**Vacuum ball valve for KF50 forelines**

**Who needs it and why**
- Operators of coating and etching plants shut off a trap, scrubber or pump in the foreline. The exhaust carries dust and is damp and mildly acid.
- They need a quarter-turn ball valve that goes into existing pipework and can be overhauled at the bench.

**Goals**
- 1,000 valves a year, at a works cost of no more than 250 euros.
- Clear, straight bore of at least 34 mm when open.
- Seats and seals replaceable with hand tools.

**Fits into**
- ISO 2861 KF50 flange at each end, 126.2 ± 1 mm face to face. Pipe clamps reach 7 mm behind each flange face.
- No more than 100 mm wide across the pipe, and no more than 5 kg, since the clamps carry it.
- Operators bolt on with the ISO 5211 F05 pattern: four M6 on a 50 mm circle. They grip two flats 9.2 mm apart, at least 11 mm long, on a shaft of up to 14.3 mm. They bring their own 90° stops. The lever's stop pin needs a 6.35 mm hole on either side, 24 mm across and 3.5 mm along the pipe from the shaft.

**Loads and environment**
- Pressure from 1e-7 mbar to atmosphere. When shut, it holds 1 bar with the pump side evacuated.
- Gas trapped in a shut valve must not bleed out slowly later.
- Operators deliver up to 21 N m. That must turn the valve at any service temperature and must not damage it.
- Service from -20 °C, bake-out at 120 °C.
- Helium leak rate no more than 1e-8 mbar l/s, tested on every valve.

**Who makes it**
- We are a small vacuum-fittings shop. Tooling for the whole valve may cost 20,000 euros.
- One fitter assembles it with hand tools. There is no time for selecting shims.

---

**What the line does to the valve**

Three loads matter. The first is one atmosphere on the shut ball. The second is the operator's 21 N m, which every piece from the flats to the ball must survive. The third is temperature: over a span of 140 °C, soft seats grow and creep far more than the steel round them. Vacuum itself barely stresses the housing, so joints, trapped gas and seat force shape the design.

**Bore against width**

A bore matching the 47.5 mm inside of the flange necks would be ideal. At the proportions I need for the seats, it takes a 79 mm ball. With the same walls and bolts, the body then comes to about 102 mm across, over the 100 mm limit. I take a 38.1 mm port in a 63.5 mm ball, which gives a 91 mm body.

**A body open at both ends**

A two-piece body saves one joint, but its cavity is blind, and one seat sits at the bottom of a deep bore. I choose three pieces: a 57.5 mm centre body with a straight 65 mm cavity, between two identical end caps. One cap casting then serves both ends, which saves a wax die.

Four 7/16 inch bolts on a 67.4 mm square clamp it together. The square follows from assembly. The bolt axes lie 47.7 mm from the pipe's axis and the heads have 19 mm collars, so the bolts slide past the 75 mm flange with 0.7 mm to spare. On a square below about 66.5 mm they would foul it.

The bolts get lobes and the flanks are drawn in to 79 mm. Filling three flanks out square would add about 3 × 300 mm² × 80 mm, or 0.6 kg, and use up most of the 0.9 kg left of the mass allowance.

**Seat force without shims**

The ball floats between two PTFE seats. A ball on its own pivots would need another bearing in the housing, for a load of only about 280 N: 0.1 MPa on the 59.7 mm circle inside the seat's land.

The caps close metal to metal, so machined sizes alone set the seat preload. I make each seat 0.3 mm too thick. With a flat back, that squeeze would bring the whole contact band, about 930 mm², to PTFE's yield at some 10 MPa. At a friction of 0.08 and a 28 mm arm, two seats would then need about 42 N m. So the back is hollowed 0.8 mm and only a 2.5 mm outer land touches the cap. The ring flexes like a disc spring.

Limits of ±0.02 mm on body length, ±0.015 mm on ball diameter and ±0.03 mm on seat height add up to 0.3 ± 0.05 mm per seat. The seat has 0.35 mm of room on diameter in the cavity. Once warm, it rests on the wall and cannot grow away from the ball.

**Emptying the shut ball**

A plain ball would shut in a portful of gas and release it slowly. A 3 mm hole through one wall faces the pump when shut and empties both port and cavity. The price is that only the far seat seals, and the valve has a direction. The bolt heads mark the pump end.

**A stem that goes in from inside**

A stem fitted from above needs a bolted cover and one more seal. Mine enters through the cavity and a 20 mm collar keeps it from being blown out. It is 53 mm long, so it can stand upright in the 65 mm bore while being fitted.

At the flats, the section at the thread root is close to a 12 × 9.2 mm rectangle. At 21 N m it sees 21,000 / (0.223 × 12 × 9.2²) = 93 MPa in shear, or about 160 MPa equivalent. Annealed 316L yields at about 170 MPa, which leaves next to no margin, so the stem needs strain-hardened 316L with a yield of 515 MPa. The model names only 316L so far and must add this.

PEEK bearings above and below the O-ring keep steel off steel. Brass would bring zinc into a baked vacuum. The FKM ring's 2.62 mm cord sits in a 2.03 mm radial gap, a squeeze of about 22%. It fills 72% of its groove, which leaves room for growth.

The lower nut has a nylon patch. It takes up the float and keeps the atmosphere from pushing the stem inward. A toothed washer and a second nut hold the setting after nylon has softened in a bake.

**Joints that see vacuum**

Each body O-ring lies in a counterbore 2 mm deep, again about 23% squeeze, and is stretched onto the seat's plain rim. It seals the cap joint and the path behind the seat together.

The KF flanges are separate stubs. Cast in one piece with the cap, each flange would leave an undercut behind it and need a dearer wax die. The stub stands in a socket and is TIG welded from inside, so no crevice faces the vacuum.

**Making a thousand a year**

Milled from a solid block, the body would lose 1.5 kg of 316L from the cavity alone. At 1,000 bodies and 2,000 caps a year, I choose investment casting, with two wax dies. Sealing and fitting faces are then machined.

Stubs and ball are turned from hollow bar, the stem from solid bar, the seats from PTFE tube and the bearings from PEEK rod. The ball is also ground and polished. The steel pieces other than the ball are passivated. O-rings, bolts, nuts and washer are bought in standard sizes. The body nuts are all-metal lock nuts, which a bake does not soften.

**Order of assembly**

1. Weld a stub into each cap.
2. Put the lower bearing on the stem and pass both up through the cavity.
3. From above, add the O-ring over a fitting sleeve, then upper bearing, lock nut (0.8 N m beyond the drag of its patch), toothed washer and top nut.
4. Fit seat, O-ring and cap at the nut end.
5. Slide the ball onto the tang with its small hole toward the bolt heads. Add the second seat, O-ring and cap.
6. Slip the nuts in sideways behind the flange, screw in the bolts and tighten until the gaps close.

**Check against the brief**

- Flanges and 126.2 ± 1 mm face to face: met, 57.5 + 2 × 34.35 = 126.2 mm.
- Width: met, 91 mm of 100. Mass: met by calculation, 4.1 kg of 5.
- Clear bore: met, 38.1 mm against 34.
- Clamp room: met. At the nut end, the worse one, the bolts stop 7.8 mm behind the flange face, against 7.
- Operator: bolt pattern and stop-pin holes met. The flats are free for 12.2 mm, against 11, below the end chamfer. The upper bearing fills the F05 recess and stands 0.2 mm above the pad, so a bracket is located by its screws alone and needs an opening there, which the buyer must confirm.
- Surviving 21 N m: to be tested. The stem's flats see 160 MPa against 515 in hardened bar. But with 0.1 mm of play the tang first bears on the ball's slot along its edges, with 21,000 / 18.4 = 1,140 N at each, and may mark the slot there. The tang's edges must be rounded to spread this load.
- Turning within 21 N m: to be tested. I estimate 10 N m when new at 20 °C and up to about 21 N m in the cold, which leaves no margin there. A softer seat, with a deeper hollow or less preload, must be worked out. In a bake, the growth of the stem's bearings adds friction too.
- Holding 1 bar: to be tested. The pressure pushes the ball away from the sealing seat. Creep eats into the seat force, and if too little is left, the seat's land lifts. The force left after creep has to be calculated against the 280 N.
- Trapped gas: ball, cavity and stem gland are vented. A small pocket remains between each body O-ring, seat rim and cap. Its effect is to be tested.
- 1e-7 mbar, leak rate, -20 °C and 120 °C: to be tested. So are the wider limits I aim at, 1.3e-8 mbar and -26 to 150 °C. Every valve must pass the helium test after step 6.
- Dusty, damp and mildly acid exhaust: to be tested. 316L, PTFE, PEEK and FKM face it. The buyer must name the acid, and dust may clog the 3 mm hole.
- Hand-tool overhaul: met. Four bolts release seats, ball and body seals. The stem nuts release the rest.
- No shims: met, at the price of gauging every ball and seat.
- Works cost and tooling: not costed. Quotes are needed before release, against 250 and 20,000 euros. Castings, one cap for both ends and standard bought parts serve them.

design.py (build123d, millimetres) builds the pieces and their assembly, and ends with product, the parts list, where each made piece names the folder of its shop programs. Its other words: bodies: what moves as one, the first standing still; joins: how the copies of a body hold; joints: a tree, each at 0 in the pose drawn; holds_by: the pair that keeps a setting, or hand, or load; order: each copy with the way it comes from, and how far; show: about six seconds of the product at work; part_of: the larger machine; yearly: how many are made in a year; spec: the ratings, loads, sizes and flows of such a product; turn: leaves its place by turning; tolerances: datums, sizes and fits that matter, by piece.

FILE: design.py
"""KF50 three-piece vacuum ball valve with a bare stem, standing shut. The pipe runs along X."""
from math import cos, radians, tan

from build123d import *


# Outline of body and caps; the underside is like the flanks
FACE_TO_FACE = 126.2
PORT_D = 38.1
BOLT_SQUARE, BOLT_HOLE_D = 67.4, 12
LOBE_R, WAIST, WAIST_BLEND = 11.8, 79, 10
AXIS_H = BOLT_SQUARE / 2 + LOBE_R
CAST_ROUND, SEAM = 1, 0.5
EDGE, SKIN_EDGE = 0.3, 0.4  # edge breaks: between cut faces, and where a cut face meets the cast skin

# Body; heights count from the pipe's axis
BODY_L = 57.5
CAVITY_D = 65
RING_SEAT_D, RING_SEAT_DEPTH = 71.6, 2
PAD_TOP, PAD_L, PAD_SLOPE, PAD_CORNER, PAD_EDGE_ANGLE = 48.5, 48, 35, 4, 30
PAD_D, PAD_PCD, PAD_THREAD, RECESS_D = 65, 50, 6, 35  # ISO 5211 F05 bolt pattern; the bearing fills the recess
PAD_TAP_DRILL, PAD_THREAD_DEPTH, PAD_DRILL_DEPTH = 5, 9, 12
PAD_HOLES = PolarLocations(PAD_PCD / 2, 4, 45).locations
STOP_X, STOP_Y, STOP_D = 3.5, 24, 6.35
STOP_DEPTH, RECESS_FLOOR = 7, 46.2
GLAND_D, GLAND_FLOOR, GLAND_LEAD_D, GLAND_LEAD_ANGLE = 18.5, 39, 19.75, 60
STEM_HOLE_D, THRUST_D, THRUST_FACE = 15, 21, 37.5

# End cap; heights count from its joint face
CAP_T, CAP_TOP = 11.2, 44.7
HUB_D, HUB_TOP = 70, 18
TABLET_W, TABLET_TOP = 19, 16
PANEL_W, PANEL_H, PANEL_Y, PANEL_DEPTH = 15, 5.5, 39.5, 0.5
SOCKET_FLOOR = 15

# Flange stub: ISO 2861 KF50 on 2 inch tube
KF_D, KF_RIM, KF_TAPER, KF_RECESS_D, KF_RECESS_DEPTH = 75, 3, 15, 52.2, 2.5
SOCKET_D, NECK_BORE, NECK_FILLET = 50.8, 47.5, 0.8
BEAD_BORE, BEAD_T = 45.5, 0.5  # a lip inside the weld end, which the torch fuses into the bead
NECK_D = SOCKET_D - 0.1
STUB_L = (FACE_TO_FACE - BODY_L) / 2 - SOCKET_FLOOR
KF_FLOOR = STUB_L - KF_RECESS_DEPTH
KF_ROOT = STUB_L - KF_RIM - (KF_D - NECK_D) / 2 * tan(radians(KF_TAPER))

# Ball and seats
BALL_D, BALL_W, BALL_ROUND, PORT_ROUND = 63.5, 48.5, 2, 0.5
SLOT_W, SLOT_FLOOR, VENT_D = 8, 25, 3
SEAT_D, SEAT_T, SEAT_RELIEF, SEAT_BORE = CAVITY_D - 0.35, 8.5, 4.5, 38.5  # it spreads onto the cavity's wall when fitted
SEAT_LAND, SEAT_DISH = 2.5, 0.8  # the back's land and hollow
# A new seat is too thick, and is drawn so. The cap flexes it onto the ball like a disc spring,
# and the cavity's wall keeps it from growing away from the ball when warm.
SEAT_PRELOAD = 0.3
SEAT_CENTRE = BODY_L / 2 + SEAT_PRELOAD
# Limits (plus or minus) and finish of the spherical sealing faces, gauged on every piece
BALL_LIMIT, BALL_RA = 0.015, 0.2  # js7 on the diameter in every direction, which bounds its roundness
SEAT_LIMIT, SEAT_RA = 0.03, 0.4  # on the height from the land over a master ball

# Stem, its two PEEK bearings and its seal; heights count from the pipe's axis
STEM_TOP, STEM_LEAD, FLATS, FLATS_FROM = 78.7, 0.9, 9.2, 55
STEM_THREAD, STEM_PITCH, THREAD_FROM = 14.29, 1.411, 47  # 9/16-18 UNF
GUIDE_BORE, RUNNING_PLAY, GROWTH_PLAY = 14.5, 0.05, 0.1  # the bearings' play on the stem and in the body
JOURNAL_D, JOURNAL_TOP = GUIDE_BORE - RUNNING_PLAY, RECESS_FLOOR - EDGE
COLLAR_D, COLLAR_T = 20, 2.5
TANG_W, TANG_END = SLOT_W - 0.1, SLOT_FLOOR + 0.7
LOWER_D, LOWER_T, LOWER_VENT_W, LOWER_VENT_DEPTH = THRUST_D - GROWTH_PLAY, 3, 2, 0.5
COLLAR_TOP = THRUST_FACE - LOWER_T
BEARING_D, BEARING_T = RECESS_D - 0.2, 2.5
GROOVE_W = 3.7  # for a 2.62 cord, between the gland's floor and the upper bearing's step
STEP_D, STEP_T = GLAND_D - GROWTH_PLAY, RECESS_FLOOR - GLAND_FLOOR - GROOVE_W
CORD, BODY_RING_BORE, STEM_RING_BORE = 2.62, 63.17, 13.94  # AS568-144 and -113, stretched onto seat and stem

# Fasteners
JAM_AF, JAM_T, JAM_TURN = 22.2, 7.9, 10
LOCK_D, LOCK_T = 24.4, 1.1  # ASME B18.21.1, 9/16
LOCK_BORE, LOCK_ROOT, LOCK_TEETH, LOCK_GAP = 14.7, 18.5, 10, 2  # teeth pressed flat between the nuts
BOLT_D, BOLT_PITCH, BOLT_L, BOLT_THREAD_L = 11.11, 1.814, 95.25, 28.6  # 7/16-14 UNC
HEAD_AF, HEAD_T, HEAD_COLLAR_D, HEAD_COLLAR_T = 14.3, 6.5, 19, 4.7
NUT_AF, NUT_HEX_T, NUT_T, CROWN_D, CROWN_SLIT = 19, 10, 15.2, 16.8, 0.4
BOLT_LEAD, HEAD_COLLAR_EDGE, CROWN_ROUND, CROWN_MOUTH_D = 0.9, 0.6, 1.2, 12
HEAD_TURNS, NUT_TURNS = (0, 0, 20, 10), (15, 5, 0, 30)


def lobed_outline(flat_top=False):
    """The square with a lobe round each bolt. The caps have a straight top edge."""
    with BuildSketch() as outline:
        Rectangle(WAIST, WAIST)
        with GridLocations(BOLT_SQUARE, BOLT_SQUARE, 2, 2):
            Circle(LOBE_R)
        roots = [v for v in outline.vertices() if abs(max(abs(v.X), abs(v.Y)) - WAIST / 2) < 0.01]
        fillet(roots, WAIST_BLEND)
        if flat_top:
            Rectangle(BOLT_SQUARE, AXIS_H, align=(Align.CENTER, Align.MIN))
    return outline.sketch


def tablet_section(plate_w, plate_t):
    """The cap's tablet seen from above, with so much of the plate that it stands on."""
    with BuildSketch() as section:
        with Locations((0, CAP_T)):
            Rectangle(TABLET_W, TABLET_TOP - CAP_T, align=(Align.CENTER, Align.MIN))
            Rectangle(plate_w, plate_t, align=(Align.CENTER, Align.MAX))
        fillet(section.vertices().filter_by_position(Axis.X, -TABLET_W / 2, TABLET_W / 2), CAST_ROUND)
    return section.sketch


def hexagon(across_flats, height):
    """A hexagon on z = 0 whose corners are chamfered 30 degrees at both ends."""
    r, corner = across_flats / 2 - 0.2, across_flats / 2 / cos(radians(30)) + 0.1
    drop = (corner - r) * tan(radians(30))
    with BuildPart() as prism:
        with BuildSketch():
            RegularPolygon(across_flats / 2, 6, major_radius=False)
        extrude(amount=height)
        with BuildSketch(Plane.XZ):
            Polygon((0, 0), (r, 0), (corner, drop), (corner, height - drop), (r, height), (0, height), align=None)
        revolve(axis=Axis.Z, mode=Mode.INTERSECT)
    return prism.part


def body_casting(stock=0):
    """The body before its holes are cut, with stock on the ends, the pad and the cavity."""
    foot, top, slope = WAIST / 2 - CAST_ROUND, PAD_TOP + stock, tan(radians(PAD_SLOPE))
    with BuildPart() as casting:
        # Pad: a cone, cut off square to the pipe at both ends
        with BuildSketch(Plane.XZ):
            Polygon((0, foot), (PAD_D / 2 + (PAD_TOP - foot) * slope, foot), (PAD_D / 2 - stock * slope, top), (0, top), align=None)
        revolve(axis=Axis.Z)
        Box(PAD_L, 2 * AXIS_H, 4 * AXIS_H, mode=Mode.INTERSECT)
        fillet(casting.edges().filter_by(GeomType.HYPERBOLA), PAD_CORNER)
        with BuildSketch(Plane.YZ):
            add(lobed_outline())
        extrude(amount=BODY_L / 2 + stock, both=True)
        fillet(casting.edges(Select.NEW), CAST_ROUND)
        ends = casting.faces().sort_by(Axis.X)
        chamfer(ends[0].edges() + ends[-1].edges(), SEAM + stock)
        Cylinder(CAVITY_D / 2 - stock, 2 * BODY_L, rotation=(0, 90, 0), mode=Mode.SUBTRACT)
    return casting.part


def make_body():
    with BuildPart() as body:
        add(body_casting())
        pad = body.faces().sort_by(Axis.Z)[-1]
        chamfer(pad.edges(), SKIN_EDGE, angle=PAD_EDGE_ANGLE, reference=pad)
        for side in (1, -1):
            with BuildSketch(Plane.YZ.offset(side * BODY_L / 2)):
                Circle(RING_SEAT_D / 2)
            extrude(amount=-side * RING_SEAT_DEPTH, mode=Mode.SUBTRACT)
        with BuildSketch(Plane.YZ):
            with GridLocations(BOLT_SQUARE, BOLT_SQUARE, 2, 2):
                Circle(BOLT_HOLE_D / 2)
        extrude(amount=BODY_L, both=True, mode=Mode.SUBTRACT)

        # Stem passage: bearing recess, gland, hole, and the lower bearing's counterbore inside
        with Locations((0, 0, PAD_TOP)):
            Hole(RECESS_D / 2, PAD_TOP - RECESS_FLOOR)
            Hole(STEM_HOLE_D / 2, PAD_TOP)
        with Locations((0, 0, RECESS_FLOOR)):
            CounterSinkHole(GLAND_D / 2, GLAND_LEAD_D / 2, RECESS_FLOOR - GLAND_FLOOR, GLAND_LEAD_ANGLE)
        with BuildSketch():
            Circle(THRUST_D / 2)
        extrude(amount=THRUST_FACE, mode=Mode.SUBTRACT)

        # Bracket threads, and a hole on each side for the stop pin of a lever
        with Locations((0, 0, PAD_TOP)):
            with Locations(PAD_HOLES):
                Hole(PAD_THREAD / 2, PAD_THREAD_DEPTH)
                Hole(PAD_TAP_DRILL / 2, PAD_DRILL_DEPTH)
            with Locations((STOP_X, STOP_Y), (STOP_X, -STOP_Y)):
                Hole(STOP_D / 2, STOP_DEPTH)
    return body.part


def cap_casting(stock=0):
    """The cap before its socket and holes are cut, with stock on the joint face, the hub's end and the port."""
    with BuildPart() as casting:
        with BuildSketch(Plane.XY.offset(-stock)):
            add(lobed_outline(flat_top=True))
        extrude(amount=CAP_T + stock)
        fillet(casting.edges().group_by(Axis.Z)[-1], CAST_ROUND)
        chamfer(casting.edges().group_by(Axis.Z)[0], SEAM + stock)

        # Tablet from the hub to the top edge, with a sunk panel for the alloy's mark
        with BuildSketch(Plane.XZ):
            add(tablet_section(TABLET_W + 3 * CAST_ROUND, CAP_T / 2))
        extrude(amount=-AXIS_H)
        with BuildSketch(Plane.XY.offset(TABLET_TOP)):
            with Locations((0, PANEL_Y)):
                RectangleRounded(PANEL_W, PANEL_H, CAST_ROUND)
        extrude(amount=-PANEL_DEPTH, mode=Mode.SUBTRACT)

        with BuildSketch(Plane.XZ) as hub:
            Rectangle(HUB_D / 2, HUB_TOP + stock, align=Align.MIN)
            Rectangle(HUB_D / 2 + 2 * CAST_ROUND, CAP_T, align=Align.MIN)
            fillet(hub.vertices().sort_by_distance((HUB_D / 2, CAP_T, 0))[0], CAST_ROUND)
        revolve(axis=Axis.Z)
        Hole(PORT_D / 2 - stock)
    return casting.part


def make_end_cap():
    with BuildPart() as cap:
        add(cap_casting())
        chamfer(cap.faces().sort_by(Axis.Z)[-1].outer_wire().edges(), SKIN_EDGE)
        with BuildPart(mode=Mode.SUBTRACT):  # the top is milled flat, and its edges are broken
            with Locations((0, CAP_TOP - SKIN_EDGE)):
                Box(2 * AXIS_H, LOBE_R, 2 * HUB_TOP, align=(Align.CENTER, Align.MIN, Align.CENTER))
            with BuildSketch(Plane.XZ.offset(SKIN_EDGE - CAP_TOP)):
                add(tablet_section(2 * AXIS_H, CAP_T))
            extrude(amount=-SKIN_EDGE, taper=45, mode=Mode.SUBTRACT)
        with Locations((0, 0, HUB_TOP)):
            Hole(SOCKET_D / 2, HUB_TOP - SOCKET_FLOOR)
        with GridLocations(BOLT_SQUARE, BOLT_SQUARE, 2, 2):
            Hole(BOLT_HOLE_D / 2)
    return cap.part


def make_flange_stub():
    with BuildPart() as stub:
        with BuildSketch(Plane.XZ) as section:
            Polygon((BEAD_BORE / 2, 0), (NECK_D / 2, 0), (NECK_D / 2, KF_ROOT), (KF_D / 2, STUB_L - KF_RIM), (KF_D / 2, STUB_L),
                    (KF_RECESS_D / 2, STUB_L), (KF_RECESS_D / 2, KF_FLOOR), (NECK_BORE / 2, KF_FLOOR),
                    (NECK_BORE / 2, BEAD_T), (BEAD_BORE / 2, BEAD_T), align=None)
            for root in ((NECK_D / 2, KF_ROOT, 0), (NECK_BORE / 2, BEAD_T, 0)):
                fillet(section.vertices().sort_by_distance(root)[0], NECK_FILLET)
            for d, z in ((KF_D, STUB_L - KF_RIM), (KF_D, STUB_L), (KF_RECESS_D, STUB_L), (NECK_BORE, KF_FLOOR)):
                chamfer(section.vertices().sort_by_distance((d / 2, z, 0))[0], EDGE)
        revolve(axis=Axis.Z)
    return stub.part


def make_ball():
    """The port lies along Y; the slot runs along X, so that the shut ball floats on the tang."""
    with BuildPart() as ball:
        with BuildSketch() as section:
            Circle(BALL_D / 2)
            with Locations((PORT_D / 2, 0)):
                Rectangle(BALL_D, BALL_W, align=(Align.MIN, Align.CENTER), mode=Mode.INTERSECT)
            fillet(section.vertices().group_by(Axis.X)[1], BALL_ROUND)  # leads the seats back onto the sphere
            fillet(section.vertices().group_by(Axis.X)[0], PORT_ROUND)
        revolve(axis=Axis.Y)
        with BuildSketch(Plane.XY.offset(SLOT_FLOOR)):
            Rectangle(BALL_D, SLOT_W)
        extrude(amount=BALL_D, mode=Mode.SUBTRACT)
        with BuildSketch(Plane.YZ):  # evacuation hole toward the pump
            Circle(VENT_D / 2)
        extrude(amount=-BALL_D, mode=Mode.SUBTRACT)
    return ball.part


def make_seat():
    """Its hollow back bears on the cap with the outer land alone, so that the ring can flex. The body O-ring seals on its rim."""
    with BuildPart() as seat:
        with BuildSketch(Plane.XZ) as section:
            Polygon((SEAT_BORE / 2, SEAT_DISH), (SEAT_D / 2 - SEAT_LAND, 0), (SEAT_D / 2, 0), (SEAT_D / 2, SEAT_T),
                    (SEAT_BORE / 2, SEAT_T), align=None)
            chamfer(section.vertices().group_by(Axis.X)[-1].sort_by(Axis.Y)[-1], SEAT_RELIEF)
            with Locations((0, SEAT_CENTRE)):
                Circle(BALL_D / 2, mode=Mode.SUBTRACT)
        revolve(axis=Axis.Z)
    return seat.part


def make_stem():
    """Its origin is the ball's centre."""
    with BuildPart() as stem:
        with BuildSketch(Plane.XZ):
            Polygon((0, TANG_END), (COLLAR_D / 2, TANG_END), (COLLAR_D / 2, COLLAR_TOP), (JOURNAL_D / 2, COLLAR_TOP),
                    (JOURNAL_D / 2, JOURNAL_TOP), (STEM_THREAD / 2, JOURNAL_TOP + EDGE), (STEM_THREAD / 2, STEM_TOP),
                    (0, STEM_TOP), align=None)
        revolve(axis=Axis.Z)
        chamfer(stem.edges().sort_by(Axis.Z)[-1], STEM_LEAD)
        # Flats along the ball's port for the operator; the tang square to them
        for width, turn, start, end in ((FLATS, 0, FLATS_FROM, STEM_TOP), (TANG_W, 90, COLLAR_TOP - COLLAR_T, TANG_END)):
            with BuildSketch(Plane.XY.offset(start)):
                Circle(COLLAR_D)
                Rectangle(width, 3 * COLLAR_D, rotation=turn, mode=Mode.SUBTRACT)
            extrude(amount=end - start, mode=Mode.SUBTRACT)
    return stem.part


def make_lower_bearing():
    with BuildPart() as bearing:
        with BuildSketch():
            Circle(LOWER_D / 2)
        extrude(amount=LOWER_T)
        Hole(GUIDE_BORE / 2)
        chamfer(bearing.edges().filter_by(GeomType.CIRCLE), EDGE)
        with BuildSketch():  # a groove vents the gland into the cavity, either way up
            Rectangle(THRUST_D, LOWER_VENT_W)
        extrude(amount=LOWER_VENT_DEPTH, mode=Mode.SUBTRACT)
    return bearing.part


def make_upper_bearing():
    """Its step enters the gland, guides the journal and closes the O-ring's groove."""
    with BuildPart() as bearing:
        with BuildSketch(Plane.XZ) as section:
            Polygon((GUIDE_BORE / 2, -STEP_T), (STEP_D / 2, -STEP_T), (STEP_D / 2, 0), (BEARING_D / 2, 0),
                    (BEARING_D / 2, BEARING_T), (GUIDE_BORE / 2, BEARING_T), align=None)
            chamfer(section.vertices().sort_by_distance((STEP_D / 2, 0, 0))[1:], EDGE)
        revolve(axis=Axis.Z)
    return bearing.part


def make_o_ring(bore):
    # Squeezed about 22% in its groove; the cord is drawn round
    with BuildPart() as o_ring:
        Torus((bore + CORD) / 2, CORD / 2)
    return o_ring.part


def make_stem_nut():
    with BuildPart() as nut:
        add(hexagon(JAM_AF, JAM_T))
        Hole(STEM_THREAD / 2)
    return nut.part


def make_lock_washer():
    with BuildPart() as washer:
        with BuildSketch():
            Circle(LOCK_D / 2)
            Circle(LOCK_BORE / 2, mode=Mode.SUBTRACT)
            with PolarLocations(LOCK_BORE / 2, LOCK_TEETH):
                Rectangle(LOCK_ROOT - LOCK_BORE, LOCK_GAP, mode=Mode.SUBTRACT)
        extrude(amount=LOCK_T)
    return washer.part


def make_body_bolt():
    with BuildPart() as bolt:
        with BuildSketch():
            Circle(BOLT_D / 2)
        extrude(amount=-BOLT_L)
        chamfer(bolt.edges().sort_by(Axis.Z)[0], BOLT_LEAD)
        with BuildSketch():
            Circle(HEAD_COLLAR_D / 2)
        extrude(amount=HEAD_COLLAR_T)
        chamfer(bolt.edges().sort_by(Axis.Z)[-1], HEAD_COLLAR_EDGE)
        add(hexagon(HEAD_AF, HEAD_COLLAR_T + HEAD_T))
    return bolt.part


def make_body_nut():
    """All-metal lock nut: six slits leave springy segments in its crown."""
    with BuildPart() as nut:
        with BuildSketch(Plane.XY.offset(NUT_HEX_T)):
            Circle(CROWN_D / 2)
        extrude(amount=NUT_T - NUT_HEX_T)
        fillet(nut.edges().sort_by(Axis.Z)[-1], CROWN_ROUND)
        with PolarLocations(0, 3):
            Box(NUT_AF, CROWN_SLIT, 2 * NUT_T, mode=Mode.SUBTRACT)
        add(hexagon(NUT_AF, NUT_HEX_T))
        with Locations((0, 0, NUT_T)):
            CounterSinkHole(BOLT_D / 2, CROWN_MOUTH_D / 2, counter_sink_angle=90)
    return nut.part


if __name__ == "__main__":
    centre = Location((0, 0, AXIS_H))
    # The body's joint faces, left and right, with Z outward and Y up
    ends = left, right = [centre * Plane((s * BODY_L / 2, 0, 0), (0, s, 0), (s, 0, 0)).location for s in (-1, 1)]
    corners = GridLocations(BOLT_SQUARE, BOLT_SQUARE, 2, 2).locations
    nut_seat = RECESS_FLOOR + BEARING_T
    cap, stub, seat = make_end_cap(), make_flange_stub(), make_seat()
    body_ring, stem_nut, bolt, nut = make_o_ring(SEAT_D), make_stem_nut(), make_body_bolt(), make_body_nut()
    assembly = Compound(children=[
        centre * make_body(),  # Body-1
        *[end * cap for end in ends],  # End cap
        *[end * Pos(Z=SOCKET_FLOOR) * stub for end in ends],  # Flange stub
        *[end * Rot(X=180) * seat for end in ends],  # Seat
        *[end * Pos(Z=-RING_SEAT_DEPTH / 2) * body_ring for end in ends],  # Body O-ring
        centre * make_ball(),  # Ball-1
        centre * make_stem(),  # Stem-1
        centre * Pos(Z=COLLAR_TOP) * make_lower_bearing(),  # Lower bearing-1
        centre * Pos(Z=GLAND_FLOOR + CORD / 2) * make_o_ring(STEM_RING_BORE),  # Stem O-ring-1
        centre * Pos(Z=RECESS_FLOOR) * make_upper_bearing(),  # Upper bearing-1
        centre * Pos(Z=nut_seat) * Rot(Z=JAM_TURN) * stem_nut,  # Stem lock nut-1
        centre * Pos(Z=nut_seat + JAM_T) * make_lock_washer(),  # Lock washer-1
        centre * Pos(Z=nut_seat + JAM_T + LOCK_T) * Rot(Z=JAM_TURN) * stem_nut,  # Stem top nut-1
        *[left * corner * Pos(Z=CAP_T) * Rot(Z=turn) * bolt for corner, turn in zip(corners, HEAD_TURNS)],  # Body bolt
        *[right * corner * Pos(Z=CAP_T) * Rot(Z=turn) * nut for corner, turn in zip(corners, NUT_TURNS)],  # Body nut
    ])

STEEL = "stainless steel 316L"  # CF3M as a casting
LEFT, RIGHT, UP = [-1, 0, 0], [1, 0, 0], [0, 0, 1]
BOLTS, NUTS = ([f"{name}-{n}" for n in range(1, 5)] for name in ("Body bolt", "Body nut"))


def fastener(name, d, pitch, start, end, male=False):
    return {"bought": name, "material": "stainless steel 304", "finish": "stainless steel",
            "threads": [{"male": male, "d": d, "pitch": pitch, "from": [0, 0, start], "to": [0, 0, end]}]}


def stack(way, first, step, *copies):
    """Copies that go on one after the other from the same side."""
    return [{"put": [copy], "from": way, "travel": first + n * step} for n, copy in enumerate(copies)]


def welded_end(n, way):
    return {"group": f"end {n}", "steps": [{"put": [f"End cap-{n}"]}, {"put": [f"Flange stub-{n}"], "from": way, "travel": 20}]}


product = {
    "name": "KF50 stainless vacuum ball valve",
    "yearly": 1000,
    "part_of": "vacuum foreline",
    "pieces": {
        "Body": {"folder": "body", "material": STEEL, "finish": "stainless steel"},
        "End cap": {"folder": "end_cap", "material": STEEL, "finish": "stainless steel"},
        "Flange stub": {"folder": "flange_stub", "material": STEEL, "finish": "stainless steel"},
        "Ball": {"folder": "ball", "material": STEEL, "finish": "polished stainless steel"},
        "Seat": {"folder": "seat", "material": "PTFE", "finish": "white plastic"},
        "Stem": {"folder": "stem", "material": STEEL, "finish": "stainless steel",
                 "threads": [{"male": True, "d": STEM_THREAD, "pitch": STEM_PITCH, "from": [0, 0, STEM_TOP], "to": [0, 0, THREAD_FROM]}]},
        "Lower bearing": {"folder": "lower_bearing", "material": "PEEK", "finish": "#ddd2ac plastic"},
        "Upper bearing": {"folder": "upper_bearing", "material": "PEEK", "finish": "#ddd2ac plastic"},
        "Body O-ring": {"bought": f"ORING {BODY_RING_BORE}x{CORD}", "material": "rubber FKM"},
        "Stem O-ring": {"bought": f"ORING {STEM_RING_BORE}x{CORD}", "material": "rubber FKM"},
        "Stem lock nut": fastener("hex jam nut 9/16-18 UNF, nylon locking patch", STEM_THREAD, STEM_PITCH, 0, JAM_T),
        "Stem top nut": fastener("hex jam nut 9/16-18 UNF", STEM_THREAD, STEM_PITCH, 0, JAM_T),
        "Lock washer": {"bought": "internal tooth lock washer 9/16", "material": "stainless steel 304", "finish": "stainless steel"},
        "Body bolt": fastener("collar bolt 7/16-14 UNC x 3-3/4, reduced hex head", BOLT_D, BOLT_PITCH, BOLT_THREAD_L - BOLT_L, -BOLT_L, male=True),
        "Body nut": fastener("slotted-crown all-metal lock nut 7/16-14 UNC", BOLT_D, BOLT_PITCH, 0, NUT_T),
    },
    "bodies": {"housing": ["Body-1"], "rotor": ["Stem-1", "Ball-1", "Stem lock nut-1", "Lock washer-1", "Stem top nut-1"]},
    "joins": [[f"Flange stub-{n}", f"End cap-{n}", "weld"] for n in (1, 2)],  # TIG from inside, along the stub's lip
    # 0 is shut and 90 open. The stops belong to the lever or actuator, so the bare stem turns all round.
    "joints": [{"name": "turn", "type": "hinge", "on": "housing", "moves": "rotor", "at": [0, 0, AXIS_H], "axis": UP,
                "holds_by": ["Seat-1", "Ball-1"]}],
    "order": [
        welded_end(1, LEFT),
        welded_end(2, RIGHT),
        {"put": ["Body-1"]},
        {"group": "stem", "steps": [{"put": ["Stem-1"]}, {"put": ["Lower bearing-1"], "from": UP, "travel": 50}]},
        {"put": ["@stem"], "path": [[0, 0, -52], [-50, 0, 0]]},
        # The greased O-ring passes the thread on a thin fitting sleeve; the lock nut takes 0.8 N m, which just ends the stem's float
        *stack(UP, 45, 10, "Stem O-ring-1", "Upper bearing-1", "Stem lock nut-1", "Lock washer-1", "Stem top nut-1"),
        *stack(RIGHT, 30, 20, "Seat-2", "Body O-ring-2", "@end 2"),
        # The evacuation hole faces the bolt heads, which mark the pump end
        *stack(LEFT, 100, 20, "Ball-1", "Seat-1", "Body O-ring-1", "@end 1"),
        # The nuts slip in behind the flange, and the bolts are screwed into them
        {"put": NUTS[:2], "from": [0, -1, 0], "travel": 30},
        {"put": NUTS[2:], "from": [0, 1, 0], "travel": 30},
        {"put": BOLTS, "from": LEFT, "travel": 270},
    ],
    "show": [{"move": {"turn": angle}, "seconds": 1.5} for angle in (90, 0, 90, 0)],
    # Body length, ball and seat hold the preload to 0.3 +-0.05; sealing faces are finished finely
    "tolerances": {
        "Body": {"datums": [[BODY_L / 2, WAIST / 2 - 2, 0], [0, PAD_D / 2 - 2, PAD_TOP]],
                 "features": [{"at": [-BODY_L / 2, WAIST / 2 - 2, 0], "place": 0.02}, {"at": [0, 0, -CAVITY_D / 2], "size": "H8"},
                              *[{"at": [s * (BODY_L / 2 - RING_SEAT_DEPTH), CAVITY_D / 2 + 2, 0], "place": 0.05, "ra": 0.8} for s in (1, -1)],
                              {"at": [0, GLAND_D / 2, GLAND_FLOOR + 2], "size": "H7", "ra": 0.8},
                              {"at": [0, THRUST_D / 2, THRUST_FACE - 2], "size": "H9"},
                              *[{"at": [0, d / 2 - 1, z], "place": 0.05} for d, z in ((GLAND_D, GLAND_FLOOR), (RECESS_D, RECESS_FLOOR))]]},
        # The sphere is held to BALL_LIMIT and BALL_RA
        "Ball": {"features": [{"at": [0, s * SLOT_W / 2, SLOT_FLOOR + 3], "place": 0.02} for s in (1, -1)]},
        # The spherical face is held to SEAT_LIMIT and SEAT_RA; the flat beside it is cut in the same chucking
        "Seat": {"datums": [[0, SEAT_D / 2 - 1, 0]],
                 "features": [{"at": [0, SEAT_D / 2 - SEAT_RELIEF - 1, SEAT_T], "place": 0.05},
                              {"at": [0, SEAT_D / 2 - 1, 0], "place": SEAT_LIMIT, "ra": 0.8}, {"at": [0, SEAT_D / 2, 2], "size": "js9", "ra": 0.8}]},
        "End cap": {"features": [{"at": [CAVITY_D / 2, 0, 0], "place": 0.1, "ra": 0.8}]},
        "Flange stub": {"features": [{"at": [KF_D / 2 - 5, 0, STUB_L], "place": 0.1, "ra": 0.8}]},
        "Stem": {"features": [{"at": [JOURNAL_D / 2, 0, GLAND_FLOOR + 2], "size": "h8", "ra": 0.4},
                              *[{"at": [0, s * TANG_W / 2, TANG_END + 3], "place": 0.02} for s in (1, -1)]]},
        "Lower bearing": {"features": [{"at": [0, GUIDE_BORE / 2, LOWER_T / 2], "size": "H9"}, {"at": [0, LOWER_D / 2, LOWER_T / 2], "size": "js9"}]},
        "Upper bearing": {"datums": [[0, BEARING_D / 2 - 2, 0]],
                          "features": [{"at": [0, GUIDE_BORE / 2, 0], "size": "H9"}, {"at": [0, STEP_D / 2, -STEP_T / 2], "size": "js9"},
                                       {"at": [0, STEP_D / 2 - 1, -STEP_T], "place": 0.05}]},
    },
    "spec": {
        "size": [FACE_TO_FACE, 2 * AXIS_H, AXIS_H + STEM_TOP],
        "grams": 4100,  # worked out from the sizes
        "mates": [["Flange stub-1", "KF50 flange", [-FACE_TO_FACE / 2, 0, AXIS_H], LEFT],
                  ["Flange stub-2", "KF50 flange", [FACE_TO_FACE / 2, 0, AXIS_H], RIGHT],
                  ["Body-1", f"PCD {PAD_PCD}"]],
        "vacuum": ["Body-1", "End cap-1", "End cap-2", "Flange stub-1", "Flange stub-2", "Ball-1", "Seat-1", "Seat-2", "Stem-1",
                   "Lower bearing-1", "Stem O-ring-1", "Body O-ring-1", "Body O-ring-2"],
        "mbar": 1.3e-8, "bake_c": 150, "range_c": [-26, 150], "celsius": [-26, 150],
        "loads": [{"joint": "turn", "newton_metres": 21}, {"in": "Body-1", "bar": 1}],
        "flows": [{"of": "gas", "bar": 1, "in": [FACE_TO_FACE / 2 - 5, 0, AXIS_H], "out": [5 - FACE_TO_FACE / 2, 0, AXIS_H],
                   "open": {"turn": 90}, "shut": {"turn": 0}, "bore": 38}],
    },
}
